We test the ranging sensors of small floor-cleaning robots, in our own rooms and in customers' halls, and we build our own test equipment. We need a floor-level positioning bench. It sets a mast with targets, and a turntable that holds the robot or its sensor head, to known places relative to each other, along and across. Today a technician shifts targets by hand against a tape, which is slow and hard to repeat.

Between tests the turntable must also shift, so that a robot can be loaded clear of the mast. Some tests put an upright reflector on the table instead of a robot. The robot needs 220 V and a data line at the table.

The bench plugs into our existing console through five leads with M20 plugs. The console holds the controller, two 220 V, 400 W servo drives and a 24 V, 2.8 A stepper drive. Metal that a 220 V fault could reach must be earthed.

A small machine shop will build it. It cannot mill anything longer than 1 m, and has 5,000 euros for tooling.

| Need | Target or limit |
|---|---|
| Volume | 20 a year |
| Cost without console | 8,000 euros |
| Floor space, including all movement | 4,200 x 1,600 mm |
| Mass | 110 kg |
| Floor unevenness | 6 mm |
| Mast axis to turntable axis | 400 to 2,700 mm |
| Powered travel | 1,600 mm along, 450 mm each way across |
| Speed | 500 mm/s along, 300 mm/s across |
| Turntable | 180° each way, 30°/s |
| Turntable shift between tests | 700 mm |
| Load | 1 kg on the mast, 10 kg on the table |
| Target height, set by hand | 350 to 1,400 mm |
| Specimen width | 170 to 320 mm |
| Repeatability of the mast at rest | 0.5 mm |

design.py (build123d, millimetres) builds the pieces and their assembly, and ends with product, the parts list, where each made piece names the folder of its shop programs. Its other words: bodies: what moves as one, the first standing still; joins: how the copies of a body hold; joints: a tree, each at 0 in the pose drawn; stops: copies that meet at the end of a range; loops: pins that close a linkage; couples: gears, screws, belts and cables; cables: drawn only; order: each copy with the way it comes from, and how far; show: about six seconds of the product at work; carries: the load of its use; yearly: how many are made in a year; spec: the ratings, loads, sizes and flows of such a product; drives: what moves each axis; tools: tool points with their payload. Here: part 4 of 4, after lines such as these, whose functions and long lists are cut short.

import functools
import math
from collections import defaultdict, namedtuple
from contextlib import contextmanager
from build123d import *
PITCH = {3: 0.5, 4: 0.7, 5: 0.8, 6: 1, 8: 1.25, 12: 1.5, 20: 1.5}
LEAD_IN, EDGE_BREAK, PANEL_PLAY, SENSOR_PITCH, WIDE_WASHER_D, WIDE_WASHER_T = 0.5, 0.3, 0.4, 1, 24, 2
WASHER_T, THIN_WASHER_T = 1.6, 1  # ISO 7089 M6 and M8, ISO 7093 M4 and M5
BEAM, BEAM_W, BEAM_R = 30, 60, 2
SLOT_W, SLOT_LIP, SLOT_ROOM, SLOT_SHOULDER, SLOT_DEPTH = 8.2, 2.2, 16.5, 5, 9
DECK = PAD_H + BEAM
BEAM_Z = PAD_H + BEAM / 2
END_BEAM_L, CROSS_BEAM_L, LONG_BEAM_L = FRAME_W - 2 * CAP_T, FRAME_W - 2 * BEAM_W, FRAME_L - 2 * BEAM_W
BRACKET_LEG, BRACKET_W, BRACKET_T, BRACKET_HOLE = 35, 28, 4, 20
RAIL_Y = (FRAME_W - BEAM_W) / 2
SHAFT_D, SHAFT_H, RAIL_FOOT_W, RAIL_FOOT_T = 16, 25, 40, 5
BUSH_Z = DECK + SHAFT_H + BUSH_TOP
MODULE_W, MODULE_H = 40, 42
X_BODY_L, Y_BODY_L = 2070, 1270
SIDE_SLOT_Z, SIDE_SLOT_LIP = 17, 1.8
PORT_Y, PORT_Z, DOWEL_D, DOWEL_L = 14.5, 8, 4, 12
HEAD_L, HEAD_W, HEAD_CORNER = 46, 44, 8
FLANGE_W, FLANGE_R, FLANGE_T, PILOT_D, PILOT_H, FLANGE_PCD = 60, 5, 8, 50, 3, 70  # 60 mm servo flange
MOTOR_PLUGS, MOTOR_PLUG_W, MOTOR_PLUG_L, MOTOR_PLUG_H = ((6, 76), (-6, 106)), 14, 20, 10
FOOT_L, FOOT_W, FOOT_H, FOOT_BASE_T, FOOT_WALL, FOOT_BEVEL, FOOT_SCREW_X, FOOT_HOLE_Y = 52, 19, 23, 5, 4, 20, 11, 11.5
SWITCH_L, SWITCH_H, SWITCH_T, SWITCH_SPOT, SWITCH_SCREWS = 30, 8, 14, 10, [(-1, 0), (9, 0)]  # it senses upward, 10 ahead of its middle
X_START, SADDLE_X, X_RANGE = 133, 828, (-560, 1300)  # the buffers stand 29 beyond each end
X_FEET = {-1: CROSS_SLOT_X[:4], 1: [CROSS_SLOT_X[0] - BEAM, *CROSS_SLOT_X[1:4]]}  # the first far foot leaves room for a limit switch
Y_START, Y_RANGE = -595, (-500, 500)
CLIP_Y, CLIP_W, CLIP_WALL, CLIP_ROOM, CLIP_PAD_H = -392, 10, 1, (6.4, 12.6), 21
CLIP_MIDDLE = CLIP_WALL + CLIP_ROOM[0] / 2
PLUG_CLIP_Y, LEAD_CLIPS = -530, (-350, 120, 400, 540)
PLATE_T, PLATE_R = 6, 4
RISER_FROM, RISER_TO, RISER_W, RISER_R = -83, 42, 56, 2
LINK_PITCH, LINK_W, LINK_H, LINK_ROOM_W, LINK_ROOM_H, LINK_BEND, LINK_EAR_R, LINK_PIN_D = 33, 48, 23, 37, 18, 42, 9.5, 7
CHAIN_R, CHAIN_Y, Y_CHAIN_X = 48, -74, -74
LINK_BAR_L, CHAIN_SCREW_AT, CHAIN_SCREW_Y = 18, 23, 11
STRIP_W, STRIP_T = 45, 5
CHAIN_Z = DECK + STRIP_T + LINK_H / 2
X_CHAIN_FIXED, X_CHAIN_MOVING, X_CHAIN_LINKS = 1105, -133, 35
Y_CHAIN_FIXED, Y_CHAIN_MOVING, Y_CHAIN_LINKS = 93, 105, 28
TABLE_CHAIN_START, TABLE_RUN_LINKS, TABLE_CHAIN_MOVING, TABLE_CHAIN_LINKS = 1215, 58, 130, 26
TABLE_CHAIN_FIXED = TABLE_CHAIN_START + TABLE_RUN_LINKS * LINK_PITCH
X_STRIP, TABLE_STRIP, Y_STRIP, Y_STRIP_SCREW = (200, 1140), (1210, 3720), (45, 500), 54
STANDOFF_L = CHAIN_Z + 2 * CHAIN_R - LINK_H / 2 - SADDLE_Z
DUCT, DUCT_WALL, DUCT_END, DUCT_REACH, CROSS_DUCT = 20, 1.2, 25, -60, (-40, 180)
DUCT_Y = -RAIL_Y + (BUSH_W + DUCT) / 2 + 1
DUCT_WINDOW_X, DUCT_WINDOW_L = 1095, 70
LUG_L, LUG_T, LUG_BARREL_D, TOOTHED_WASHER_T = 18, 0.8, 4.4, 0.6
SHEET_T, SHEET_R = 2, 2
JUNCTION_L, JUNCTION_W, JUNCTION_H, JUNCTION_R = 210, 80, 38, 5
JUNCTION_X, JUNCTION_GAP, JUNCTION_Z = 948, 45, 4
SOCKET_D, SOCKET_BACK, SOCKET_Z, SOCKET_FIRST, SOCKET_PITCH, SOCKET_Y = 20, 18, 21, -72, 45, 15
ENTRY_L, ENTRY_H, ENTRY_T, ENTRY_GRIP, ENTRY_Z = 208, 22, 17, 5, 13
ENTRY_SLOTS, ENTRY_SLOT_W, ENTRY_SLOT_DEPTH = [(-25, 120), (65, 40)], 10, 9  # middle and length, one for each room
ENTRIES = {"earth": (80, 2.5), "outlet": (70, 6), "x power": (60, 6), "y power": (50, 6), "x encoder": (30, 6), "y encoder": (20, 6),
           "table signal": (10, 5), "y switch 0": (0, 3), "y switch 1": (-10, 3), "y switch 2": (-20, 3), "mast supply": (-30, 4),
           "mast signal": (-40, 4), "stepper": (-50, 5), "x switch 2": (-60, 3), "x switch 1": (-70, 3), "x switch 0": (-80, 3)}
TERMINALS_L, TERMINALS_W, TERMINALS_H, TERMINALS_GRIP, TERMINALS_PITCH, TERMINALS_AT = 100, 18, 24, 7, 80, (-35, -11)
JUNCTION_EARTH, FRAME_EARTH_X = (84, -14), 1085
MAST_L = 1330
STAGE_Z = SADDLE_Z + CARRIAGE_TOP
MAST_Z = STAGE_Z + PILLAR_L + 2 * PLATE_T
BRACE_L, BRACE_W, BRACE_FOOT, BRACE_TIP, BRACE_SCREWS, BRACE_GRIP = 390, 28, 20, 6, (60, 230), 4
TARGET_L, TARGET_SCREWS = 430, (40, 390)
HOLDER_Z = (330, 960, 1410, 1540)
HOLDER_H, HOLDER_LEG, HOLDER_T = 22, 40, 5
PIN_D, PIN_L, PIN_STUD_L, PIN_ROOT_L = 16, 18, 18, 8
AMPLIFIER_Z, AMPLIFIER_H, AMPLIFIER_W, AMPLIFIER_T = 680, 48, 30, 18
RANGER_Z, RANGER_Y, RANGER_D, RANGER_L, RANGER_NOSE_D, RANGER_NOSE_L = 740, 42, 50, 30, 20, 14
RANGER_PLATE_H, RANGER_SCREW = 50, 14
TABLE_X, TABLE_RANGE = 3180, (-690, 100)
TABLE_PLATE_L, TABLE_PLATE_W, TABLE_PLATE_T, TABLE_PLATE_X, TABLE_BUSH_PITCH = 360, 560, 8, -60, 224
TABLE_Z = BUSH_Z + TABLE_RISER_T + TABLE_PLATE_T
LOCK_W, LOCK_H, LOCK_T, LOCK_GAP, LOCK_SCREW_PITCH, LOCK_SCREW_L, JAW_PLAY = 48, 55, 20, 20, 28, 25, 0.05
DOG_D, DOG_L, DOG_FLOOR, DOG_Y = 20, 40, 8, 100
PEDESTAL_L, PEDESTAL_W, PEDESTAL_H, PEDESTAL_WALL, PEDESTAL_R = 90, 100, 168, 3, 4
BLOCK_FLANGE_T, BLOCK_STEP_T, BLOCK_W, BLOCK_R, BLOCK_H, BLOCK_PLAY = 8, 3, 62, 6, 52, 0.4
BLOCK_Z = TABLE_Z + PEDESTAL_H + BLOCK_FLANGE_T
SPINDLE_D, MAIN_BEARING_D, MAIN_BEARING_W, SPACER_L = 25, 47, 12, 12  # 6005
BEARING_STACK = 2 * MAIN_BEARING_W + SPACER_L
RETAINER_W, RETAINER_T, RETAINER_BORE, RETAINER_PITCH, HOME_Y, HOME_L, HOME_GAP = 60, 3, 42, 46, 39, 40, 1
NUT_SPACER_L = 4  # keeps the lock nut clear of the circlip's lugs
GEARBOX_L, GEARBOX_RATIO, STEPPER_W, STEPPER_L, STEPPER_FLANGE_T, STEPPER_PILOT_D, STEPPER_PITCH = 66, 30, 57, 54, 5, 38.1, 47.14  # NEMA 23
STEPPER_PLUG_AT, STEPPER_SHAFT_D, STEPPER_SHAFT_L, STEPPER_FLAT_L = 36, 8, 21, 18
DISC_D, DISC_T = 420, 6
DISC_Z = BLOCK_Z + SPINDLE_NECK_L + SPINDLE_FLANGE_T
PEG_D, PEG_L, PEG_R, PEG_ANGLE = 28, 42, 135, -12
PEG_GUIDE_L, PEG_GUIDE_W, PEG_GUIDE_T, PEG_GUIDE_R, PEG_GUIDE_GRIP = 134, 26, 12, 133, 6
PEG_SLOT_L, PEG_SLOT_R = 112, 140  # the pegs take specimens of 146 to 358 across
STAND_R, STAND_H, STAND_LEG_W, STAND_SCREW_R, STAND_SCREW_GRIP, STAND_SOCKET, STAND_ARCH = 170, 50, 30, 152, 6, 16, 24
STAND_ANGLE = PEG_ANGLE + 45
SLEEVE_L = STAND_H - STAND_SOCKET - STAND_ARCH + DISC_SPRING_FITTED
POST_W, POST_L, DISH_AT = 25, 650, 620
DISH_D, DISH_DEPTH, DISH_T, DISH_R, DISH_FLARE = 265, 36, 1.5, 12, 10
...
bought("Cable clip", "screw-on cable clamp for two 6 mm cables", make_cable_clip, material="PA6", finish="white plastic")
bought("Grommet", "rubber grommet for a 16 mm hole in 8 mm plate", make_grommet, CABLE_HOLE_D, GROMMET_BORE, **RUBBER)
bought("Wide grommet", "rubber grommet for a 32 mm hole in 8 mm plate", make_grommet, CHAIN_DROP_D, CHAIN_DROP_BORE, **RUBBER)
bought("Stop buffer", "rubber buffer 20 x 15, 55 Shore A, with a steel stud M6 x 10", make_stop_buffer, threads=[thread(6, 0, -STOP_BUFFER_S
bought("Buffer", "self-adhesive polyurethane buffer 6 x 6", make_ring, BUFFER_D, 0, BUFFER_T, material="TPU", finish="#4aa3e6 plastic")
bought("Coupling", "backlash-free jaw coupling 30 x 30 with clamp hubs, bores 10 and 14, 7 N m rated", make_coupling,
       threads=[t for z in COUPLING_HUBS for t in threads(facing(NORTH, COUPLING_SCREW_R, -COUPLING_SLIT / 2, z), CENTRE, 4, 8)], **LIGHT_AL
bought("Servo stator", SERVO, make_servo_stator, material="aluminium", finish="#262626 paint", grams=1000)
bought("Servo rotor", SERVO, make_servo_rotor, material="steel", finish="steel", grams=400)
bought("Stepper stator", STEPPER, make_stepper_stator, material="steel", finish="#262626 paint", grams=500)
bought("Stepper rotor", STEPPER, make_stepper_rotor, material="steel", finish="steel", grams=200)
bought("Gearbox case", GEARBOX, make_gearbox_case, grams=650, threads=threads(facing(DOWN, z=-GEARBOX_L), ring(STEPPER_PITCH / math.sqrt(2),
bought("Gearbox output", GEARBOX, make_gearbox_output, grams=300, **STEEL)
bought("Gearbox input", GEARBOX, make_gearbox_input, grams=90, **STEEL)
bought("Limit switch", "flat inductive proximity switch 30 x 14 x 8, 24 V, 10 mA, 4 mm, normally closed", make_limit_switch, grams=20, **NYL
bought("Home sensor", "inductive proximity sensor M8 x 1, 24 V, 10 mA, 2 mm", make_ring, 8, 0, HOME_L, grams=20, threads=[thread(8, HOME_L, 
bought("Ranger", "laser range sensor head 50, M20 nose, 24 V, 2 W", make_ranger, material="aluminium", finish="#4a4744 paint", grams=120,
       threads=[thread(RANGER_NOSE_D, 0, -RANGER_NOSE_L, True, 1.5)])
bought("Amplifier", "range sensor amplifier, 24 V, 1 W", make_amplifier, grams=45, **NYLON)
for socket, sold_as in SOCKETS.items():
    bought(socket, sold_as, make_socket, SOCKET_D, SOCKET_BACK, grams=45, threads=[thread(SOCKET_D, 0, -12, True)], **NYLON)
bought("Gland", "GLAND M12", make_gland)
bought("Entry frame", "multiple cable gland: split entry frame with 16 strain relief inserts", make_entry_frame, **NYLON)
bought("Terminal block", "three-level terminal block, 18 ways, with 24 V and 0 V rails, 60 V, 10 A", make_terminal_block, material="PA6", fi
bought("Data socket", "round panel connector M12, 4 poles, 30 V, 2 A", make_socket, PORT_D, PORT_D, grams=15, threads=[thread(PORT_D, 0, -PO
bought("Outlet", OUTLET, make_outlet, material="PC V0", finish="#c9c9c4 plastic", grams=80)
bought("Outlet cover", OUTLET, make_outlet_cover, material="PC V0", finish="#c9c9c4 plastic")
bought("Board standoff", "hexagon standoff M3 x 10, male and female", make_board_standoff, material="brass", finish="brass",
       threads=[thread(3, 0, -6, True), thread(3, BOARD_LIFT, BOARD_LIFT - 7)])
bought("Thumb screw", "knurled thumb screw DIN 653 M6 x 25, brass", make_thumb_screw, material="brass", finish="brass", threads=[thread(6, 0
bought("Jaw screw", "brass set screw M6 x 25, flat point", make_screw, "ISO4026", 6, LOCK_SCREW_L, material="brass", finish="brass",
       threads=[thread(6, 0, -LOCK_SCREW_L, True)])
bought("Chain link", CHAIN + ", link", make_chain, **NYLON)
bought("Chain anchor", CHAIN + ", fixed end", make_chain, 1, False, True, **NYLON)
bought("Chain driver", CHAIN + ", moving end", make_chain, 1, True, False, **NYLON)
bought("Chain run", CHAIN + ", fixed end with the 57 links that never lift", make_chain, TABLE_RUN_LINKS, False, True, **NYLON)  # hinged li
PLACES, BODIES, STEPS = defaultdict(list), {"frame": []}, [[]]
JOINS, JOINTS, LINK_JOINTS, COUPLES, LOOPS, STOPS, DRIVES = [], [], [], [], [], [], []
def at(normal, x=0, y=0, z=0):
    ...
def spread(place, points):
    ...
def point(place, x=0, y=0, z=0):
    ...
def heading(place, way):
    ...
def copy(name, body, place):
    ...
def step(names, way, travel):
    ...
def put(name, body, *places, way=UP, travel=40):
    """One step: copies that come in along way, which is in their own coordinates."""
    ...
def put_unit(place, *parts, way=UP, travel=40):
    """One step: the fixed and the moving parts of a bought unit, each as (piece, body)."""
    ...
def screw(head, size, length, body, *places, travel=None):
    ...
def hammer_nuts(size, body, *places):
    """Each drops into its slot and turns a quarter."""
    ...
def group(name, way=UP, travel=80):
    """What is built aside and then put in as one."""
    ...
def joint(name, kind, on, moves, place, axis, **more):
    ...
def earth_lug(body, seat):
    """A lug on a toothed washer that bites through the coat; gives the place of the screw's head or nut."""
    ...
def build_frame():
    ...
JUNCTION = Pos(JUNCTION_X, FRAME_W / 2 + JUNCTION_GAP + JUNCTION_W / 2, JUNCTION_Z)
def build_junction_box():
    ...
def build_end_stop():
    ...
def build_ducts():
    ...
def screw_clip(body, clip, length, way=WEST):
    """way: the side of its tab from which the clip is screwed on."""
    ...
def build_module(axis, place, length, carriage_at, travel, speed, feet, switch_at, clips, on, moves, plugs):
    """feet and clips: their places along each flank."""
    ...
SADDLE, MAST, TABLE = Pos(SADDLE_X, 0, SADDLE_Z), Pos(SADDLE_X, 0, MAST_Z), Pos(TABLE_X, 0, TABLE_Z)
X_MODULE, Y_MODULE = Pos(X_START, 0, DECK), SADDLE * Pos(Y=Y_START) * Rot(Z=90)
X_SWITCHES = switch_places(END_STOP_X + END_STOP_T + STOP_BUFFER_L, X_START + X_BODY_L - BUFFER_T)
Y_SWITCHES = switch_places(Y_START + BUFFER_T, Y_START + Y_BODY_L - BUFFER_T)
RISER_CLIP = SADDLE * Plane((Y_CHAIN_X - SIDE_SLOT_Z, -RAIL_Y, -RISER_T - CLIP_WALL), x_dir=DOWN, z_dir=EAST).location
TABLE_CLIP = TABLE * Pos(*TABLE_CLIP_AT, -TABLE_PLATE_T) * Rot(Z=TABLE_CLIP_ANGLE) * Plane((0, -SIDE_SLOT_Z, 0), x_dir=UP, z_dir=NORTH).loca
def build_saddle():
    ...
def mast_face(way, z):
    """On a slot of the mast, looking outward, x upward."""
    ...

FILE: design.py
def build_mast():
    stage = Pos(SADDLE_X, 0, STAGE_Z)
    with group("stage"):
        put("Stage plate", "mast", stage)
        put("Stage pillar", "mast", *spread(stage * Pos(Z=PLATE_T), PILLAR_PLACES))
        screw("Flat", 5, 16, "mast", *spread(stage * at(DOWN), PILLAR_PLACES))
    screw("Flat", 5, 16, "mast", *spread(stage * Pos(Z=PLATE_T) * Rot(Z=90), CARRIAGE_SCREWS))
    with group("mast"):
        put("Mast plate", "mast", MAST * Pos(Z=-PLATE_T))
        put("Mast", "mast", MAST)
        screw("Cap", 8, 25, "mast", MAST * at(DOWN, z=-PLATE_T))
        for way, (x, y) in zip((WEST, NORTH), MAST_BRACKET_SCREWS):
            seat = mast_face(way, MAST_Z + BRACKET_HOLE)
            hammer_nuts(6, "mast", seat)
            put("Corner bracket", "mast", mast_face(way, MAST_Z) * Rot(X=90), way=NORTH)
            screw("Cap", 6, 12, "mast", seat * Pos(Z=BRACKET_T))
            screw("Cap", 6, 10, "mast", MAST * Pos(x, y, BRACKET_T))
        seats = [mast_face(SOUTH, MAST_Z + z) for z in BRACE_SCREWS]
        hammer_nuts(5, "mast", *seats)
        put("Mast brace", "mast", mast_face(SOUTH, MAST_Z) * Rot(X=90), way=NORTH)
        screw("Cap", 5, 12, "mast", *[seat * Pos(Z=BRACE_GRIP) for seat in seats], travel=30)
        screw("Cap", 5, 16, "mast", *spread(MAST * at(DOWN, z=-PLATE_T), flipped(BRACE_FOOT_SCREW)))
    screw("Flat", 5, 16, "mast", *spread(MAST, PILLAR_PLACES))
    put("Chain arm", "mast", MAST)
    screw("Button", 4, 12, "mast", *spread(MAST * Pos(Z=PLATE_T), ARM_SCREWS))


def build_holders():
    holders, nuts, washers = [], [], {}
    for k, z in enumerate(HOLDER_Z, 1):
        body, seat = f"holder {k}", mast_face(NORTH, z)
        nuts.append(hammer_nuts(6, body, seat) if k == 3 else put("Slot nut", body, seat * at(DOWN, z=-SLOT_LIP), way=EAST, travel=MAST_L))
        holders.append(put("Holder pin" if k == 3 else "Holder", body, seat))
        joint(body, "slide", "mast", body, seat, EAST, holds_by=[holders[-1], "Mast-1"])
        if k == 3:
            put("Nut M8", body, seat * Pos(Z=PIN_L))
        else:
            back = seat * at(SOUTH, y=-BEAM / 2, z=RANGER_Y - BEAM / 2)
            screw("Cap", 4, 12, body, *spread(seat * Pos(Z=HOLDER_T), HOLDER_SCREWS))
            screw("Button", 8, 50, body, back * at(DOWN, z=-HOLDER_T))
            washers[k] = put("Wide washer M8", body, back, travel=50)
            put("Nut M8", body, back * Pos(Z=WIDE_WASHER_T), travel=50)

    apart = (HOLDER_H + PIN_D) / 2
    ends = [[(holders[0], f"Corner bracket-{len(PLACES['Corner bracket'])}", MAST_Z + BRACKET_LEG + HOLDER_H / 2),
             (holders[0], "Amplifier-1", AMPLIFIER_Z - (AMPLIFIER_H + HOLDER_H) / 2)],
            [(washers[2], "Ranger plate-1", RANGER_Z + (RANGER_PLATE_H + WIDE_WASHER_D) / 2), (holders[1], holders[2], HOLDER_Z[2] - apart)],
            [(holders[2], holders[1], HOLDER_Z[1] + apart), (holders[2], holders[3], HOLDER_Z[3] - apart)],
            [(holders[3], holders[2], HOLDER_Z[2] + apart), (nuts[3], "Mast cap-1", MAST_Z + MAST_L - HOLDER_H / 2)]]
    for slide, z, limits in zip(JOINTS[-len(ends):], HOLDER_Z, ends):
        slide["range"] = [end - z for *_, end in limits]
        STOPS.extend({"joint": slide["name"], "at": end - z, "between": pair} for *pair, end in limits)


def build_mast_fittings():
    JOINS.append([put("Mast cap", "mast", MAST * Pos(Z=MAST_L)), "Mast-1", "press"])
    seats = [mast_face(EAST, MAST_Z + BRACE_L + z) for z in TARGET_SCREWS]
    hammer_nuts(5, "mast", *seats)
    put("Target plate", "mast", MAST * Pos(BEAM / 2 + SHEET_T, -BEAM / 2 - SHEET_T, BRACE_L) * Rot(Z=90), way=SOUTH)
    screw("Button", 5, 10, "mast", *[seat * Pos(Z=SHEET_T) for seat in seats])
    amplifier, ranger = mast_face(NORTH, AMPLIFIER_Z), mast_face(WEST, RANGER_Z)
    hammer_nuts(5, "mast", *spread(amplifier, pair_x(RANGER_SCREW)), *spread(ranger, pair_x(RANGER_SCREW)))
    put("Amplifier", "mast", amplifier)
    screw("Cap", 5, 12, "mast", *spread(amplifier * Pos(Z=4), pair_x(RANGER_SCREW)), travel=30)
    outrigger = at(WEST, SADDLE_X - BEAM / 2, z=RANGER_Z)
    put("Ranger plate", "mast", outrigger)
    screw("Button", 5, 10, "mast", *spread(ranger * Pos(Z=SHEET_T), pair_x(RANGER_SCREW)))
    put("Ranger", "mast", outrigger * Pos(RANGER_Y, 0, SHEET_T))
    put("Panel nut M20", "mast", outrigger * at(DOWN, RANGER_Y))


def build_table_drive(body):
    top = Pos(TABLE_X, 0, BLOCK_Z)
    gearbox = top * Pos(Z=-BLOCK_H)
    stepper = gearbox * Pos(Z=-GEARBOX_L) * Rot(Z=-45)
    put("Bearing block", body, top)
    put("Circlip", body, top * at(DOWN, z=-BEARING_STACK))
    with group("spindle"):
        put("Spindle", "table", top)
        put("Bearing retainer", body, top, way=DOWN, travel=60)
        for z in (-MAIN_BEARING_W, -BEARING_STACK):
            inner, _ = put_unit(top * Pos(Z=z), ("Spindle bearing inner", "table"), ("Spindle bearing outer", body), way=DOWN, travel=60)
            JOINS.append([inner, "Spindle-1", "press"])
            if z > -BEARING_STACK:
                put("Inner spacer", "table", top * Pos(Z=z - SPACER_L), way=DOWN)
                put("Outer spacer", body, top * Pos(Z=z - SPACER_L), way=DOWN)
    screw("Button", 4, 10, body, *spread(top * Pos(Z=RETAINER_T), RETAINER_SCREWS))
    # The lock nut does not pass the circlip's lugs: it goes on from the gearbox side, and is drawn tight with an axial lock nut socket
    put("Nut spacer", "table", top * at(DOWN, z=-BEARING_STACK))
    put("Spindle nut", "table", top * at(DOWN, z=-BEARING_STACK - NUT_SPACER_L))
    put("Home sensor", body, Pos(TABLE_X, HOME_Y, HOME_Z), travel=50)
    put("Sensor nut", body, top * Pos(Y=HOME_Y))
    _, output, pinion = put_unit(gearbox, ("Gearbox case", body), ("Gearbox output", "table"), ("Gearbox input", "table rotor"), way=DOWN)
    screw("Cap", 5, 16, body, *spread(gearbox * at(DOWN, z=-FLANGE_T), FLANGE_SCREWS))
    motor = [copy("Stepper stator", body, stepper), copy("Stepper rotor", "table rotor", gearbox * Pos(Z=-GEARBOX_L))]
    step(motor, DOWN, 40)
    screw("Cap", 4, 12, body, *spread(stepper * at(DOWN, z=-STEPPER_FLANGE_T), grid(STEPPER_PITCH, STEPPER_PITCH)))
    joint("table", "hinge", body, "table", top, UP, range=(-180, 180))
    joint("table rotor", "hinge", body, "table rotor", stepper, UP)
    COUPLES.append({"follows": "table rotor", "drive": "table", "ratio": GEARBOX_RATIO, "between": [pinion, output], "unit": True})
    DRIVES.append({"joint": "table", "by": motor, "rated": 10, "peak": 20, "speed": 30, "brake": False})


HOME_Z = DISC_Z - 5 - HOME_GAP - HOME_L
BOX = TABLE * Pos(*BOX_AT)


def build_table_carriage():
    body, under = "table carriage", TABLE * at(DOWN, z=-TABLE_PLATE_T)
    knob = at(NORTH, TABLE_X + TABLE_PLATE_X, RAIL_Y + SHAFT_D / 2 + LOCK_SCREW_L, DECK + SHAFT_H)
    jaw = at(SOUTH, TABLE_X + TABLE_PLATE_X, RAIL_Y, DECK + SHAFT_H)
    joint(body, "slide", "frame", body, TABLE, EAST, range=TABLE_RANGE, after={"table lock": 360}, holds_by=["Thumb screw-1", "Side rail-2"])
    joint("table lock", "screw", body, "table lock", knob, UP, pitch=PITCH[6], range=(0, 360 * (LOCK_W - SHAFT_D) / 2 / PITCH[6]), comes_out=True)
    STOPS.extend({"joint": body, "at": end, "between": pair} for end, pair in zip(TABLE_RANGE, (["Stop post-2", "Pulley head-2"], ["Stop post-3", "Stop post-1"])))
    with group("table plate"):
        put("Table plate", body, TABLE * Pos(Z=-TABLE_PLATE_T))
        risers = put("Table riser", body, *spread(Pos(TABLE_X, 0, BUSH_Z), TABLE_BUSHES), way=DOWN)
        dowels = put("Dowel", body, *spread(TABLE * Pos(Z=-TABLE_PLATE_T - DOWEL_L / 2), RISER_DOWELS))
        JOINS.extend([dowel, riser, "press"] for dowel, riser in zip(dowels, risers))
        screw("Flat", 5, 20, body, *spread(TABLE, TABLE_BUSHES))
        put("Gland", body, TABLE * Pos(*GLAND_AT))
        put("Grommet", body, *spread(TABLE, CABLE_DROPS))
        put("Wide grommet", body, TABLE * Pos(*CHAIN_DROP))
        screw_clip(body, TABLE_CLIP, 8)
        put("Stop post", body, *spread(under, flipped(DOGS)))
        screw("Cap", 6, 16, body, *spread(under * Pos(Z=DOG_FLOOR), flipped(DOGS)), travel=DOG_L + 10)
        put("Lock block", body, TABLE * at(EAST, TABLE_PLATE_X - LOCK_T / 2, RAIL_Y, -TABLE_PLATE_T), way=SOUTH)
        put("Jaw screw", body, jaw * Pos(Z=SHAFT_D / 2 + JAW_PLAY + LOCK_SCREW_L))
        put("Nut M6", body, jaw * Pos(Z=LOCK_W / 2))
        screw("Flat", 5, 20, body, *spread(TABLE, LOCK_SCREWS))
        put("Tie pillar", body, *spread(TABLE, TIE_PLACES))
        screw("Cap", 5, 20, body, *spread(under, TIE_PLACES))
        put("Chain standoff", body, *spread(TABLE, TABLE_STANDOFFS))
        put("Box pillar", body, *spread(TABLE, BOX_PILLARS))
        screw("Button", 4, 16, body, *spread(under, flipped(TABLE_STANDOFFS + BOX_PILLARS)))
        put("Pedestal", body, TABLE, travel=PEDESTAL_H)
        with group("table drive", travel=PEDESTAL_H + 20):
            build_table_drive(body)
        screw("Flat", 5, 20, body, *spread(Pos(TABLE_X, 0, BLOCK_Z), TIE_PLACES))
    screw("Flat", 5, 40, body, *spread(TABLE, TABLE_BUSH_SCREWS))
    put("Thumb screw", "table lock", knob)
    put("Board standoff", body, *spread(TABLE, BOARD_PLACES))
    put("Interface board", body, BOX * Pos(BOARD_X, 0, BOARD_LIFT), travel=BOX_H)
    screw("Button", 3, 8, body, *spread(TABLE * Pos(Z=BOARD_LIFT + BOARD_T), BOARD_PLACES))
    screw("Button", 5, 8, body, earth_lug(body, TABLE * Pos(*EARTH_AT)))
    with group("side box", travel=BOX_H + 4):
        port = BOX * at(EAST, BOX_L / 2, PORT_Y_AT, PORT_H)
        put("Side box", body, BOX)
        put("Data socket", body, port)
        put("Panel nut M12", body, port * at(DOWN, z=-SHEET_T), travel=15)
        stud = BOX * at(NORTH, BOX_EARTH[0], BOX_W / 2, BOX_EARTH[1])
        screw("Button", 5, 10, body, stud)
        put("Nut M5", body, earth_lug(body, stud * at(DOWN, z=-SHEET_T)), travel=15)
    put_unit(BOX * Pos(Z=BOX_H), ("Outlet", body), ("Outlet cover", body), travel=60)
    screw("Cap", 4, 16, body, *spread(TABLE * Pos(Z=BOX_H + 4), BOX_PILLARS), travel=25)


def build_peg(k, place):
    """Slides along its guide, and is clamped by a screw from under the disc."""
    body, guide = f"peg {k}", f"Peg guide-{k}"
    peg = put("Peg", body, place * Pos(Z=DISC_T + PEG_GUIDE_T))
    put("Washer M6", body, place * at(DOWN))
    clamp = screw("Cap", 6, 35, body, place * at(DOWN, z=-WASHER_T))
    ends = [PEG_SLOT_R - PEG_R + side * (PEG_SLOT_L - 6) / 2 for side in (-1, 1)]
    joint(body, "slide", "table", body, place, EAST, range=ends, holds_by=[peg, guide])
    STOPS.extend({"joint": body, "at": end, "between": [clamp, guide]} for end in ends)


def build_table():
    disc = Pos(TABLE_X, 0, DISC_Z)
    top = disc * Pos(Z=DISC_T)
    with group("disc"):
        put("Table disc", "table", disc)
        screw("Cap", 5, 6, "table", disc * at(DOWN, y=HOME_Y))  # its head is the home flag
        put("Peg guide", "table", *[top * Rot(Z=PEG_ANGLE + 90 * k) * Pos(PEG_GUIDE_R) for k in range(4)])
        screw("Cap", 3, 12, "table", *spread(top * Pos(Z=PEG_GUIDE_GRIP), GUIDE_SCREWS), travel=20)
        for k in range(4):
            build_peg(k + 1, disc * Rot(Z=PEG_ANGLE + 90 * k) * Pos(PEG_R))
    screw("Flat", 5, 12, "table", *spread(top, SPINDLE_SCREWS))
    post = top * Pos(Z=STAND_H - STAND_SOCKET)
    with group("stand"):
        put("Stand foot", "table", top)
        put("Post", "table", post)
        put("Post sleeve", "table", post * at(DOWN))
        put("Disc spring", "table", top * at(DOWN, z=STAND_ARCH))
        put("Wide washer M8", "table", post * at(DOWN, z=-SLEEVE_L))
        screw("Cap", 8, 30, "table", post * at(DOWN, z=-SLEEVE_L - WIDE_WASHER_T))
    screw("Cap", 5, 12, "table", *spread(top * Pos(Z=STAND_SCREW_GRIP), ring(STAND_SCREW_R, STAND_ANGLE)), travel=30)
    hub = post * at(WEST, -POST_W / 2, z=DISH_AT)
    screw("Cap", 8, 45, "table", post * at(EAST, POST_W / 2, z=DISH_AT))
    put("Dish", "table", hub)
    put("Dish washer", "table", hub * Pos(Z=DISH_T))
    put("Wing nut", "table", hub * Pos(Z=DISH_T + DISH_WASHER_T))


def screw_chain_end(body, floor):
    put("Wide washer M4", body, *spread(floor, pair_y(CHAIN_SCREW_Y)))
    screw("Button", 4, 8, body, *spread(floor * Pos(Z=THIN_WASHER_T), pair_y(CHAIN_SCREW_Y)))


class DragChain:
    """Links on a track: a straight run from the fixed pin, a bend, and a straight run back to the moving pin."""

    def __init__(self, name, fixed, moving, start, way, end, links, radius):
        self.name, self.links, self.radius, self.way = name, links, radius, sum(way)
        self.place = Plane(start, x_dir=way, z_dir=UP).location
        self.reach, _, self.rise = (self.place.inverse() * Pos(*end)).position
        self.bodies = [fixed, *(f"{name} {k}" for k in range(1, links + 1)), moving]
        pins, self.angles = self.lie(0)
        self.places = [self.place * Pos(x, 0, z) * Rot(Y=-angle) for (x, z), angle in zip([(-LINK_PITCH, 0)] + pins, self.angles)]

    def pins(self, run, reach):
        r = self.radius
        wrap = math.atan2(reach - run, r - self.rise) % math.tau - math.acos(r / math.hypot(reach - run, self.rise - r))

        def track(s):
            turn = min(max((s - run) / r, 0), wrap)
            rest = s - run - r * turn
            return run + r * math.sin(turn) + rest * math.cos(turn), r - r * math.cos(turn) + rest * math.sin(turn)

        s, pins = 0, [(0, 0)]
        for _ in range(self.links):
            for _ in range(5):
                s += LINK_PITCH - math.dist(track(s), pins[-1])
            pins.append(track(s))
        return pins

    def lie(self, travel):
        """The pins, and the heading of every link and both ends, once the axis has travelled so far."""
        reach = self.reach + self.way * travel
        run = (self.links * LINK_PITCH - math.pi * self.radius + reach) / 2
        for _ in range(5):
            pins = self.pins(run, reach)
            run += (reach - pins[-1][0]) / 2
        return pins, [0, *(abs(math.degrees(math.atan2(b[1] - a[1], b[0] - a[0]))) for a, b in zip(pins, pins[1:])), 180]

    def hinges(self, travel):
        angles = self.lie(travel)[1]
        return {self.bodies[k]: round(angles[k] - angles[k - 1] - self.angles[k] + self.angles[k - 1], 4) for k in range(1, self.links + 1)}

    def anchor(self, piece="Chain anchor", links=1):
        first = self.place * Pos(-links * LINK_PITCH)
        put(piece, self.bodies[0], first)
        screw_chain_end(self.bodies[0], first * Pos(LINK_PITCH - CHAIN_SCREW_AT, 0, -LINK_ROOM_H / 2))

    def link_up(self):
        put("Chain driver", self.bodies[-1], self.places[-1], way=DOWN)
        screw_chain_end(self.bodies[-1], self.places[-1] * at(DOWN, CHAIN_SCREW_AT, 0, LINK_ROOM_H / 2))
        # The chain comes linked, and its cheeks are sprung over the pins of the two ends; here each link is opened in place
        for k in range(1, self.links + 1):
            body, place, bend = self.bodies[k], self.places[k], self.angles[k] - self.angles[k - 1]
            STEPS[-1].append({"put": [copy("Chain link", body, place)], "in_place": "opened"})
            LINK_JOINTS.append({"name": body, "type": "hinge", "on": self.bodies[k - 1], "moves": body, "at": point(place), "axis": heading(place, SOUTH),
                                "range": [round(-bend - 0.01, 3), round(LINK_BEND - bend, 3)], "limp": True})
        LOOPS.append({"between": self.bodies[-2:], "at": point(self.places[-1]), "axis": heading(self.place, SOUTH)})

    def lane(self, y):
        """A cable's way through the chain, y from its middle."""
        along = [LINK_PITCH / 2] * (self.links + 1) + [LINK_PITCH - 3]
        return [[body, point(place, x, y), heading(place, EAST)] for body, place, x in zip(self.bodies, self.places, along)]


TABLE_CHAIN_TOP = TABLE_Z + STANDOFF_L + LINK_H / 2
X_CHAIN = DragChain("x chain", "frame", "saddle", (X_CHAIN_FIXED, CHAIN_Y, CHAIN_Z), WEST,
                    (SADDLE_X + X_CHAIN_MOVING, CHAIN_Y, CHAIN_Z + 2 * CHAIN_R), X_CHAIN_LINKS, CHAIN_R)
Y_CHAIN = DragChain("y chain", "saddle", "mast", point(SADDLE, Y_CHAIN_X, Y_CHAIN_FIXED, STRIP_T + LINK_H / 2), NORTH,
                    point(MAST, Y_CHAIN_X, Y_CHAIN_MOVING, PLATE_T + LINK_H / 2), Y_CHAIN_LINKS, CHAIN_R)
TABLE_CHAIN = DragChain("table chain", "frame", "table carriage", (TABLE_CHAIN_FIXED, CHAIN_Y, CHAIN_Z), EAST,
                        (TABLE_X + TABLE_CHAIN_MOVING, CHAIN_Y, TABLE_CHAIN_TOP), TABLE_CHAIN_LINKS, (TABLE_CHAIN_TOP - CHAIN_Z) / 2)

build_frame()
build_ducts()
build_junction_box()
build_module("x", X_MODULE, X_BODY_L, SADDLE_X - X_START, X_RANGE, 500, {side: [x - X_START for x in X_FEET[side]] for side in X_FEET},
             [x - X_START for x in X_SWITCHES], {}, "frame", "saddle", 180)
build_end_stop()
X_CHAIN.anchor()
TABLE_CHAIN.anchor("Chain run", TABLE_RUN_LINKS)
build_saddle()
build_module("y", Y_MODULE, Y_BODY_L, -Y_START, Y_RANGE, 300, {side: [y - Y_START for y in (-RAIL_Y, 0, RAIL_Y)] for side in (-1, 1)},
             [y - Y_START for y in Y_SWITCHES], {1: [CLIP_Y - Y_START, PLUG_CLIP_Y - Y_START], -1: [y - Y_START for y in LEAD_CLIPS]}, "saddle", "mast", 0)
Y_CHAIN.anchor()
build_mast()
build_holders()
build_mast_fittings()
build_table_carriage()
for chain in (X_CHAIN, Y_CHAIN, TABLE_CHAIN):
    chain.link_up()
build_table()


# ---------------------------------------------------------------- cables

def via(body, place, *points):
    """Points of a cable's way, each (x, y, z) from place, and its direction there if that is fixed."""
    return [[body, point(place, *p[:3]), *[list(way) for way in p[3:]]] for p in points]


def cable(d, *stretches, finish="black rubber"):
    return {"d": d, "finish": finish, "through": [p for stretch in stretches for p in stretch]}


# Every cable is tied to the comb at both ends of each chain; the ties are not drawn
FLOOR = Pos(0, 0, 0)
BUNDLE_X, BUNDLE_Y, BUNDLE_R = 1015, -156, 40  # the X chain's cables cross the floor side by side


def socket_pin(name, across=0, up=0):
    face = SOCKET_FACES[name]
    return *(face.from_local_coords((across, 0, -SOCKET_BACK)) + (0, 0, up)), tuple(v + 0.0 for v in -face.z_dir)


def from_box(name, *start):
    """From a socket or else the terminal block, through the entry frame, and under the far beam."""
    (x, d), wall = ENTRIES[name], -JUNCTION_W / 2
    return via("frame", JUNCTION, *start or [(x, TERMINALS_AT[1] - TERMINALS_W / 2, ENTRY_Z, SOUTH)],
               (x, wall + ENTRY_SLOT_DEPTH, ENTRY_Z, SOUTH), (x, wall - ENTRY_T, ENTRY_Z, SOUTH),
               (x, wall - JUNCTION_GAP - 6, d / 2 + 0.5 - JUNCTION_Z, SOUTH), (x, wall - JUNCTION_GAP - BEAM_W, d / 2 + 0.5 - JUNCTION_Z, SOUTH))


def to_saddle(lane):
    """Across the floor, up in a half turn, and through the X chain."""
    mouth, turn = X_CHAIN_FIXED + LINK_PITCH, (CHAIN_Y - BUNDLE_Y) / 2
    return via("frame", FLOOR, (BUNDLE_X + lane, 40, 3.5, SOUTH), (BUNDLE_X + lane, BUNDLE_Y + BUNDLE_R, 3.5, SOUTH),
               (BUNDLE_X + BUNDLE_R, BUNDLE_Y + lane, 3.5, EAST), (mouth, BUNDLE_Y + lane, BEAM_Z, (0.94, 0, 0.34)),
               (mouth + turn - lane, CHAIN_Y - turn, DECK + 8, (0, 0.94, 0.34)), (mouth + 2, CHAIN_Y - lane, CHAIN_Z, WEST)) + X_CHAIN.lane(lane)


def x_motor_cable(name, pin, height, across, back):
    z, y, x, window = DECK + height, DUCT_Y - 4, DUCT_END + DUCT / 2 - 4, DUCT_WINDOW_X - 15
    return cable(6, from_box(name, pin),
                 via("frame", FLOOR, (window - 20 - height, 40, 10, SOUTH), (window - 10, -100, 8 + height, SOUTH), (window, y + 26, z, SOUTH), (window - 26, y, z, WEST),
                     (x + 22, y, z, WEST), (x, y + 22, z, NORTH), (x, DUCT_REACH + 5, z, NORTH), (x + height, 70, DECK + 4, NORTH)),
                 via("frame", PLACES["Servo stator"][0], (FLANGE_W / 2 + MOTOR_PLUG_H, across, -back, EAST)))

def x_switch_cable(k, x):
    """Along the far side of the X module; the low limit's lead passes under the home switch."""
    name, way = f"x switch {k}", WEST if x < JUNCTION_X else EAST
    y, entry, tail = MODULE_W / 2 + FOOT_W + 4 + 4 * k, JUNCTION_X + ENTRIES[name][0], x - way[0] * SWITCH_L / 2
    flank_y = (MODULE_W + SWITCH_T) / 2
    return cable(3, from_box(name),
                 via("frame", FLOOR, (entry, y + 70, 12, SOUTH), (entry + way[0] * 70, y, DECK + 4, way), (tail - way[0] * 90, y, DECK + 4, way),
                     (tail - way[0] * 20, flank_y, DECK + 6, way), (tail, flank_y, DECK + SIDE_SLOT_Z, way)))


def y_motor_cable(name, pin, lane, seat, across, back):
    """Through the clip on the near riser, along the module's flank, under the carriage's overrun and back along the motor."""
    side, x = (FLANGE_W + MOTOR_PLUG_H) / 2, -MODULE_W / 2 - CLIP_MIDDLE
    return cable(6, from_box(name, pin), to_saddle(lane), via("saddle", SADDLE, (-60 - lane, -132, 32)),
                 via("saddle", RISER_CLIP, *[(-CLIP_MIDDLE, y, -seat, SOUTH) for y in (RISER_W / 2, -RISER_W / 2)]),
                 via("saddle", SADDLE, (-66, -320, seat - 22), (x, CLIP_Y + CLIP_W, seat, SOUTH), (x, PLUG_CLIP_Y - CLIP_W, seat, SOUTH),
                     (-60, Y_START - HEAD_L / 2 + side, 8 + seat, WEST)),
                 via("saddle", PLACES["Servo stator"][1], (side, across, MOTOR_PLUG_L / 2 - back, WEST)))


def y_switch_cable(k, lane, y):
    """Under the module, then along its far flank: up over each foot and down through each clip."""
    way, cross = NORTH if y > 0 else SOUTH, -157 + 5 * k
    over, clipped = (MODULE_W / 2 + 16, 13 + 3.5 * (k % 2)), (MODULE_W / 2 + CLIP_MIDDLE, 4 * (k % 2) - 2)
    stations = ([(over, -FOOT_L / 2), (over, FOOT_L / 2), (clipped, LEAD_CLIPS[1]), (over, RAIL_Y), (clipped, LEAD_CLIPS[2])] if y > 0 else
                [(over, FOOT_L / 2 - RAIL_Y), (over, -FOOT_L / 2 - RAIL_Y), (clipped, LEAD_CLIPS[0])]) + [(clipped, y - way[1] * 42)]
    return cable(3, from_box(f"y switch {k}"), to_saddle(lane),
                 via("saddle", SADDLE, (-66 - lane, -107, 28), (-30, cross, -8, EAST), (8, cross, -8, EAST), *[(x, at_y, z, way) for (x, z), at_y in stations],
                     ((MODULE_W + SWITCH_T) / 2, y - way[1] * SWITCH_L / 2, SIDE_SLOT_Z, way)))


def mast_cable(name, lane, y, *climb):
    return cable(4, from_box(name), to_saddle(lane),
                 via("saddle", SADDLE, (Y_CHAIN_X + y, -20, 44, (0, 0.94, -0.34)), (Y_CHAIN_X + y, Y_CHAIN_FIXED - 40, STRIP_T + LINK_H / 2, NORTH)),
                 Y_CHAIN.lane(-y), via("mast", MAST, (Y_CHAIN_X + y, 62, PLATE_T + LINK_H / 2, SOUTH), *climb,
                                       (8 + y, (BEAM + AMPLIFIER_T) / 2, AMPLIFIER_Z - AMPLIFIER_H / 2 - MAST_Z, UP)))


def table_cable(name, start, lane, *onward):
    """Over the other cables to the table chain, down through the plate and on beneath it."""
    return cable(ENTRIES[name][1], from_box(name, *start),
                 via("frame", FLOOR, (JUNCTION_X + ENTRIES[name][0] + 10, 150, 17), (BUNDLE_X + 55 + lane, 10, 18), (X_STRIP[1], CHAIN_Y + lane, BEAM_Z, (0.94, 0, 0.34)),
                     (TABLE_CHAIN_START - 8, CHAIN_Y + lane, CHAIN_Z, EAST)), TABLE_CHAIN.lane(lane),
                 via("table carriage", TABLE, (CHAIN_DROP[0] + 26, CHAIN_Y + lane, STANDOFF_L + LINK_H / 2, WEST), (CHAIN_DROP[0], CHAIN_Y + lane, 22, DOWN),
                     (CHAIN_DROP[0], CHAIN_Y + lane, -TABLE_PLATE_T - 2, DOWN), *onward))


def through_table_clip(seat):
    clip = TABLE.inverse() * TABLE_CLIP
    return [(*point(clip, -CLIP_MIDDLE, y, seat), heading(clip, SOUTH)) for y in (CLIP_W / 2, -CLIP_W / 2)]


def rise(x, y):
    return (x, y, -TABLE_PLATE_T - 2, UP), (x, y, 4, UP)


def to_lug(body, k):
    lug = PLACES["Earth lug"][k]
    return via(body, lug, (-LUG_L, 0, (LUG_BARREL_D + LUG_T) / 2, heading(lug, EAST)))


def board_plug(name, way):
    x, y = BOARD_PLUGS[name]
    return BOX_AT[0] + BOARD_X + x, BOX_AT[1] + y, BOARD_LIFT + BOARD_T, way


BOARD_PLUGS = {"J1": (24, 0), "J2": (10, 18), "J3": (10, -18)}
TERMINALS_Z, EARTH = BOX_H - OUTLET_DEPTH, "#7fae2a plastic"
CORD_WAY = [(*GLAND_AT, 32, UP), (BOX_AT[0] + OUTLET_BODY / 2 + 5, GLAND_AT[1], TERMINALS_Z - OUTLET_CORD_DROP, WEST),
            (BOX_AT[0] + OUTLET_CORD_DROP, GLAND_AT[1], TERMINALS_Z - OUTLET_CORD_DROP, WEST), (BOX_AT[0], GLAND_AT[1], TERMINALS_Z, UP)]
EARTH_TAILS = [[(x, y, TERMINALS_Z - drop, DOWN) for drop in (0, OUTLET_COVER_H)] for x, y in OUTLET_EARTHS]
CABLES = [
    x_motor_cable("x power", socket_pin("Motor socket", 2), 6, *MOTOR_PLUGS[0]),
    x_motor_cable("x encoder", socket_pin("Encoder socket", 6, 4), 13, *MOTOR_PLUGS[1]),
    *[x_switch_cable(k, x) for k, x in enumerate(X_SWITCHES)],
    y_motor_cable("y power", socket_pin("Motor socket", -5), 14, 3, *MOTOR_PLUGS[0]),
    y_motor_cable("y encoder", socket_pin("Encoder socket", 2, -4), 7, -3, *MOTOR_PLUGS[1]),
    *[y_switch_cable(k, 1.5 - 3.5 * k, y) for k, y in enumerate(Y_SWITCHES)],
    mast_cable("mast supply", -10, 3, (-66, 15, -35), (-60, -25, -85), (-35, -62, -45), (0, -62, 0), (20, -36, 60), (19, -30, 190), (0, -33, 245),
               (-21, -22, 272), (-21, 12, 296), (-2, 23, 335)),
    mast_cable("mast signal", -15, -3, (-45, 36, 26), (2, 32, 48), (22, 26, 95), (10, 22, 145), (-18, 20, 180), (-23, -4, 205), (-23, -14, 235),
               (-23, 2, 265), (-17, 21, 292)),
    cable(3, via("mast", MAST, (-AMPLIFIER_W / 2, (BEAM + AMPLIFIER_T) / 2, AMPLIFIER_Z - MAST_Z + 12, WEST),
                 (-30, RANGER_Y, RANGER_Z - RANGER_D / 2 - MAST_Z, UP))),
    table_cable("stepper", [], 9, (45, -46, -34), *rise(*MOTOR_DROP), (*MOTOR_DROP, BLOCK_Z - TABLE_Z - BLOCK_H - GEARBOX_L - STEPPER_PLUG_AT, UP)),
    table_cable("outlet", [socket_pin("Table socket"), (ENTRIES["outlet"][0] - 1, -4, SOCKET_Z, SOUTH)], 1, (49, -87, -30), *through_table_clip(3),
                (-43, -176, -30), *rise(*GLAND_AT), *CORD_WAY),
    table_cable("table signal", [], -7, (50, -95, -30), *through_table_clip(-3), (-43, -199, -30), *rise(*SIGNAL_DROP), (*SIGNAL_DROP, 24, UP),
                (BOX_AT[0] + 37, BOX_AT[1] - 6, 42), (*board_plug("J1", DOWN)[:2], 24, DOWN), board_plug("J1", DOWN)),
    cable(3, via("table carriage", TABLE, (0, HOME_Y, HOME_Z - TABLE_Z, DOWN), (4, HOME_Y, 115), (*HOME_DROP, 60, DOWN), (*HOME_DROP, -TABLE_PLATE_T - 2, DOWN),
                 (18, 8, -26), (-44, -194, -26), *rise(SIGNAL_DROP[0], SIGNAL_DROP[1] + 5), (BOX_AT[0] + 32, BOX_AT[1] + 8, 36), board_plug("J2", DOWN))),
    cable(3, via("table carriage", TABLE, board_plug("J3", UP), (BOX_AT[0] + BOX_L / 2 - PORT_D, BOX_AT[1] + PORT_Y_AT, PORT_H, EAST))),
    *[cable(d, via("frame", JUNCTION, socket_pin(name), (socket_pin(name)[0], TERMINALS_AT[1] + TERMINALS_W / 2, SOCKET_Z, SOUTH)))
      for name, d in (("Control socket", 8), ("Stepper socket", 5))],
    cable(2.5, from_box("earth", socket_pin("Motor socket", 6, -6)),
          via("frame", FLOOR, (FRAME_EARTH_X - 44, CROSS_BEAM_L / 2 - 12, 12, (0.8, 0, 0.6))), to_lug("frame", 0), finish=EARTH),
    cable(2.5, via("frame", JUNCTION, socket_pin("Table socket", -4, -7), (54, -2, 9, SOUTH)), to_lug("frame", 1), finish=EARTH),
    cable(2.5, via("frame", JUNCTION, socket_pin("Motor socket", 6, -6), (54, -2, 12, SOUTH)), to_lug("frame", 1), finish=EARTH),
    cable(2.5, via("table carriage", BOX, *EARTH_TAILS[0], (-16, 30, 22)), to_lug("table carriage", 2), finish=EARTH),
    cable(2.5, via("table carriage", BOX, *EARTH_TAILS[1], (-9, 30, 36, NORTH)), to_lug("table carriage", 3), finish=EARTH),
]


# ---------------------------------------------------------------- a test run

def eased(keys, t):
    (t0, a), (t1, b) = next(pair for pair in zip(keys, keys[1:]) if t <= pair[1][0])
    return round(a + (b - a) * (1 - math.cos(math.pi * (t - t0) / (t1 - t0))) / 2, 2)


def test_run(seconds=7, rate=12):
    """The mast first stops with its ranger on the post's flat face, which gives the distance to the table wherever that is clamped.

    It then closes in on the specimen, sweeps across its view while the table turns, and goes back; the chains roll along.
    """
    for k in range(1, seconds * rate + 1):
        x = eased([(0, 0), (0.75, 0), (3.75, 950), (4, 950), (seconds, 0)], k / rate)
        y = eased([(0, 0), (0.4, -RANGER_Y), (0.75, -RANGER_Y), (2.2, -300), (5.4, 300), (seconds, 0)], k / rate)
        turn = eased([(0, 0), (0.75, 0), (3.9, 58), (seconds, 0)], k / rate)
        yield {"move": {"x": x, "y": y, "table": turn, **X_CHAIN.hinges(x), **Y_CHAIN.hinges(y)}, "seconds": 1 / rate, "steady": True}


def copies(name):
    piece = MAKERS[name]()
    return [place * piece for place in PLACES[name]]


if __name__ == "__main__":
    assembly = Compound(children=[
        *copies("End beam"),  # End beam
        *copies("Long beam"),  # Long beam
        *copies("Cross beam"),  # Cross beam
        *copies("Hammer nut M6"),  # Hammer nut M6
        *copies("Corner bracket"),  # Corner bracket
        *copies("Cap screw M6x12"),  # Cap screw M6x12
        *copies("Beam cap"),  # Beam cap
        *copies("Foot pad"),  # Foot pad
        *copies("Lock nut M6"),  # Lock nut M6
        *copies("Washer M6"),  # Washer M6
        *copies("Outrigger"),  # Outrigger
        *copies("Flat screw M6x16"),  # Flat screw M6x16
        *copies("Set screw M8x25"),  # Set screw M8x25
        *copies("Hammer nut M5"),  # Hammer nut M5
        *copies("Side rail"),  # Side rail
        *copies("Cap screw M5x12"),  # Cap screw M5x12
        *copies("Long bush"),  # Long bush
        *copies("Short bush"),  # Short bush
        *copies("Shaft stop"),  # Shaft stop
        *copies("Flat screw M6x20"),  # Flat screw M6x20
        *copies("Wide washer M5"),  # Wide washer M5
        *copies("Guide sleeve"),  # Guide sleeve
        *copies("Cap screw M5x30"),  # Cap screw M5x30
        *copies("Hammer nut M4"),  # Hammer nut M4
        *copies("X strip"),  # X strip
        *copies("Flat screw M4x12"),  # Flat screw M4x12
        *copies("Table strip"),  # Table strip
        *copies("Stop post"),  # Stop post
        *copies("Cap screw M6x16"),  # Cap screw M6x16
        *copies("Long duct"),  # Long duct
        *copies("End duct"),  # End duct
        *copies("Cross duct"),  # Cross duct
        *copies("Contact washer"),  # Contact washer
        *copies("Toothed washer"),  # Toothed washer
        *copies("Earth lug"),  # Earth lug
        *copies("Button screw M5x10"),  # Button screw M5x10
        *copies("Junction box"),  # Junction box
        *copies("Box hanger"),  # Box hanger
        *copies("Entry frame"),  # Entry frame
        *copies("Cap screw M4x12"),  # Cap screw M4x12
        *copies("Terminal block"),  # Terminal block
        *copies("Cap screw M3x12"),  # Cap screw M3x12
        *copies("Cap screw M5x6"),  # Cap screw M5x6
        *copies("Stepper socket"),  # Stepper socket
        *copies("Control socket"),  # Control socket
        *copies("Encoder socket"),  # Encoder socket
        *copies("Motor socket"),  # Motor socket
        *copies("Table socket"),  # Table socket
        *copies("Junction lid"),  # Junction lid
        *copies("Button screw M4x10"),  # Button screw M4x10
        *copies("X body"),  # X body
        *copies("X rod"),  # X rod
        *copies("Nut bar"),  # Nut bar
        *copies("Square nut"),  # Square nut
        *copies("Module foot"),  # Module foot
        *copies("Cap screw M4x10"),  # Cap screw M4x10
        *copies("Dowel"),  # Dowel
        *copies("Pulley head"),  # Pulley head
        *copies("Pulley"),  # Pulley
        *copies("Drive shaft"),  # Drive shaft
        *copies("Set screw M4x6"),  # Set screw M4x6
        *copies("Pulley bearing inner"),  # Pulley bearing inner
        *copies("Pulley bearing outer"),  # Pulley bearing outer
        *copies("Bearing cover"),  # Bearing cover
        *copies("Button screw M3x8"),  # Button screw M3x8
        *copies("Blanking plug"),  # Blanking plug
        *copies("Buffer"),  # Buffer
        *copies("Bell housing"),  # Bell housing
        *copies("Cap screw M3x8"),  # Cap screw M3x8
        *copies("Coupling"),  # Coupling
        *copies("Servo stator"),  # Servo stator
        *copies("Servo rotor"),  # Servo rotor
        *copies("Cap screw M5x16"),  # Cap screw M5x16
        *copies("Cap screw M4x45"),  # Cap screw M4x45
        *copies("Limit switch"),  # Limit switch
        *copies("Button screw M4x20"),  # Button screw M4x20
        *copies("Carriage"),  # Carriage
        *copies("Eccentric bush"),  # Eccentric bush
        *copies("Washer M8"),  # Washer M8
        *copies("Roller"),  # Roller
        *copies("Roller hub"),  # Roller hub
        *copies("Button screw M8x25"),  # Button screw M8x25
        *copies("Set screw M4x8"),  # Set screw M4x8
        *copies("Belt anchor"),  # Belt anchor
        *copies("Switch vane"),  # Switch vane
        *copies("Button screw M4x8"),  # Button screw M4x8
        *copies("Idler shaft"),  # Idler shaft
        *copies("X belt"),  # X belt
        *copies("Belt clamp"),  # Belt clamp
        *copies("Belt block"),  # Belt block
        *copies("Cap screw M4x35"),  # Cap screw M4x35
        *copies("End stop"),  # End stop
        *copies("Stop buffer"),  # Stop buffer
        *copies("Chain anchor"),  # Chain anchor
        *copies("Wide washer M4"),  # Wide washer M4
        *copies("Chain run"),  # Chain run
        *copies("Saddle plate"),  # Saddle plate
        *copies("Chain standoff"),  # Chain standoff
        *copies("Button screw M4x16"),  # Button screw M4x16
        *copies("Flat screw M5x16"),  # Flat screw M5x16
        *copies("Riser shim"),  # Riser shim
        *copies("Saddle riser"),  # Saddle riser
        *copies("Cable clip"),  # Cable clip
        *copies("Cap screw M5x20"),  # Cap screw M5x20
        *copies("Y strip"),  # Y strip
        *copies("Flat screw M4x10"),  # Flat screw M4x10
        *copies("Y body"),  # Y body
        *copies("Y rod"),  # Y rod
        *copies("Cap screw M5x10"),  # Cap screw M5x10
        *copies("Button screw M4x6"),  # Button screw M4x6
        *copies("Y belt"),  # Y belt
        *copies("Stage plate"),  # Stage plate
        *copies("Stage pillar"),  # Stage pillar
        *copies("Mast plate"),  # Mast plate
        *copies("Mast"),  # Mast
        *copies("Cap screw M8x25"),  # Cap screw M8x25
        *copies("Cap screw M6x10"),  # Cap screw M6x10
        *copies("Mast brace"),  # Mast brace
        *copies("Chain arm"),  # Chain arm
        *copies("Button screw M4x12"),  # Button screw M4x12
        *copies("Slot nut"),  # Slot nut
        *copies("Holder"),  # Holder
        *copies("Button screw M8x50"),  # Button screw M8x50
        *copies("Wide washer M8"),  # Wide washer M8
        *copies("Nut M8"),  # Nut M8
        *copies("Holder pin"),  # Holder pin
        *copies("Mast cap"),  # Mast cap
        *copies("Target plate"),  # Target plate
        *copies("Amplifier"),  # Amplifier
        *copies("Ranger plate"),  # Ranger plate
        *copies("Ranger"),  # Ranger
        *copies("Panel nut M20"),  # Panel nut M20
        *copies("Table plate"),  # Table plate
        *copies("Table riser"),  # Table riser
        *copies("Flat screw M5x20"),  # Flat screw M5x20
        *copies("Gland"),  # Gland
        *copies("Grommet"),  # Grommet
        *copies("Wide grommet"),  # Wide grommet
        *copies("Lock block"),  # Lock block
        *copies("Jaw screw"),  # Jaw screw
        *copies("Nut M6"),  # Nut M6
        *copies("Tie pillar"),  # Tie pillar
        *copies("Box pillar"),  # Box pillar
        *copies("Pedestal"),  # Pedestal
        *copies("Bearing block"),  # Bearing block
        *copies("Circlip"),  # Circlip
        *copies("Spindle"),  # Spindle
        *copies("Bearing retainer"),  # Bearing retainer
        *copies("Spindle bearing inner"),  # Spindle bearing inner
        *copies("Spindle bearing outer"),  # Spindle bearing outer
        *copies("Inner spacer"),  # Inner spacer
        *copies("Outer spacer"),  # Outer spacer
        *copies("Nut spacer"),  # Nut spacer
        *copies("Spindle nut"),  # Spindle nut
        *copies("Home sensor"),  # Home sensor
        *copies("Sensor nut"),  # Sensor nut
        *copies("Gearbox case"),  # Gearbox case
        *copies("Gearbox output"),  # Gearbox output
        *copies("Gearbox input"),  # Gearbox input
        *copies("Stepper stator"),  # Stepper stator
        *copies("Stepper rotor"),  # Stepper rotor
        *copies("Flat screw M5x40"),  # Flat screw M5x40
        *copies("Thumb screw"),  # Thumb screw
        *copies("Board standoff"),  # Board standoff
        *copies("Interface board"),  # Interface board
        *copies("Button screw M5x8"),  # Button screw M5x8
        *copies("Side box"),  # Side box
        *copies("Data socket"),  # Data socket
        *copies("Panel nut M12"),  # Panel nut M12
        *copies("Nut M5"),  # Nut M5
        *copies("Outlet"),  # Outlet
        *copies("Outlet cover"),  # Outlet cover
        *copies("Cap screw M4x16"),  # Cap screw M4x16
        *copies("Chain driver"),  # Chain driver
        *copies("Chain link"),  # Chain link
        *copies("Table disc"),  # Table disc
        *copies("Peg guide"),  # Peg guide
        *copies("Peg"),  # Peg
        *copies("Cap screw M6x35"),  # Cap screw M6x35
        *copies("Flat screw M5x12"),  # Flat screw M5x12
        *copies("Stand foot"),  # Stand foot
        *copies("Post"),  # Post
        *copies("Post sleeve"),  # Post sleeve
        *copies("Disc spring"),  # Disc spring
        *copies("Cap screw M8x30"),  # Cap screw M8x30
        *copies("Cap screw M8x45"),  # Cap screw M8x45
        *copies("Dish"),  # Dish
        *copies("Dish washer"),  # Dish washer
        *copies("Wing nut"),  # Wing nut
    ])

product = {
    "name": "Ranging test bench: XY positioner with mast and turntable",
    "yearly": 20,
    "pieces": PIECES,
    "bodies": BODIES,
    "joins": JOINS,
    "joints": JOINTS + LINK_JOINTS,
    "stops": STOPS,
    "loops": LOOPS,
    "couples": COUPLES,
    "drives": DRIVES,
    "tools": [{"on": "Target plate-1", "at": point(MAST, BEAM / 2 + SHEET_T, 0, BRACE_L + TARGET_L / 2), "payload_kg": 1},
              {"on": "Table disc-1", "at": [TABLE_X, 0, DISC_Z + DISC_T], "payload_kg": 10}],
    # The console is a cabinet of its own and is left out. It holds the breaker with a 30 mA RCD, the fuses and the stop button,
    # which first has the drives brake and then drops the contactor that feeds all three and the outlet (stop category 1).
    # Moves are ramped at 2 m/s2; a limit or the stop button brakes at rated force.
    # Its five leads plug into the junction box, where a wall parts 220 V from 24 V and the entry frame grips every cable.
    # Motor socket, 10 A a pin: two servo drives, each 220 V, 2.8 A, 8.4 A peak, and earth, which goes to the lugs on the frame and in the junction box.
    #   4 x 0.75 mm2 through the ducts to the X motor, and through the X chain to the Y motor; the fourth core earths the motor's case.
    # Table socket, 10 A a pin: specimen supply, 220 V, fused at 6 A: 3 x 0.75 mm2 through the table chain and a gland into the outlet's cover;
    #   earth: to a lug in the junction box, and from the outlet to the table plate and to the side box.
    # Encoder socket: 5 V, 0.2 A and a data pair from each servo drive, in a screened cable beside each power cable.
    # Stepper socket, 5 A a pin: stepper drive, 24 V, 2.8 A: by the terminal block, 4 x 0.5 mm2 through the table chain to the stepper.
    # Control socket, 24 V, 1 A: one wire a pin to the terminal block, whose rails share out 24 V and 0 V to:
    #   six limit and home switches on controller inputs, a 3-core lead each;
    #   supply and signal of the range sensor's amplifier through the X and Y chains;
    #   a 7-core cable through the table chain to the interface board, which feeds the home sensor, makes 5 V, 0.5 A
    #   for the specimen's data port and its RS-422 driver, and earths 0 V through a standoff.
    # No axis has a brake, and there is no fan.
    "cables": CABLES,
    "order": STEPS[0],
    "show": list(test_run()),
    "carries": [{"on": ["Table disc-1"], "newtons": 100}, {"on": ["Holder-3"], "newtons": 10}],
    "spec": {"grams": 102400, "volts": 220},
}
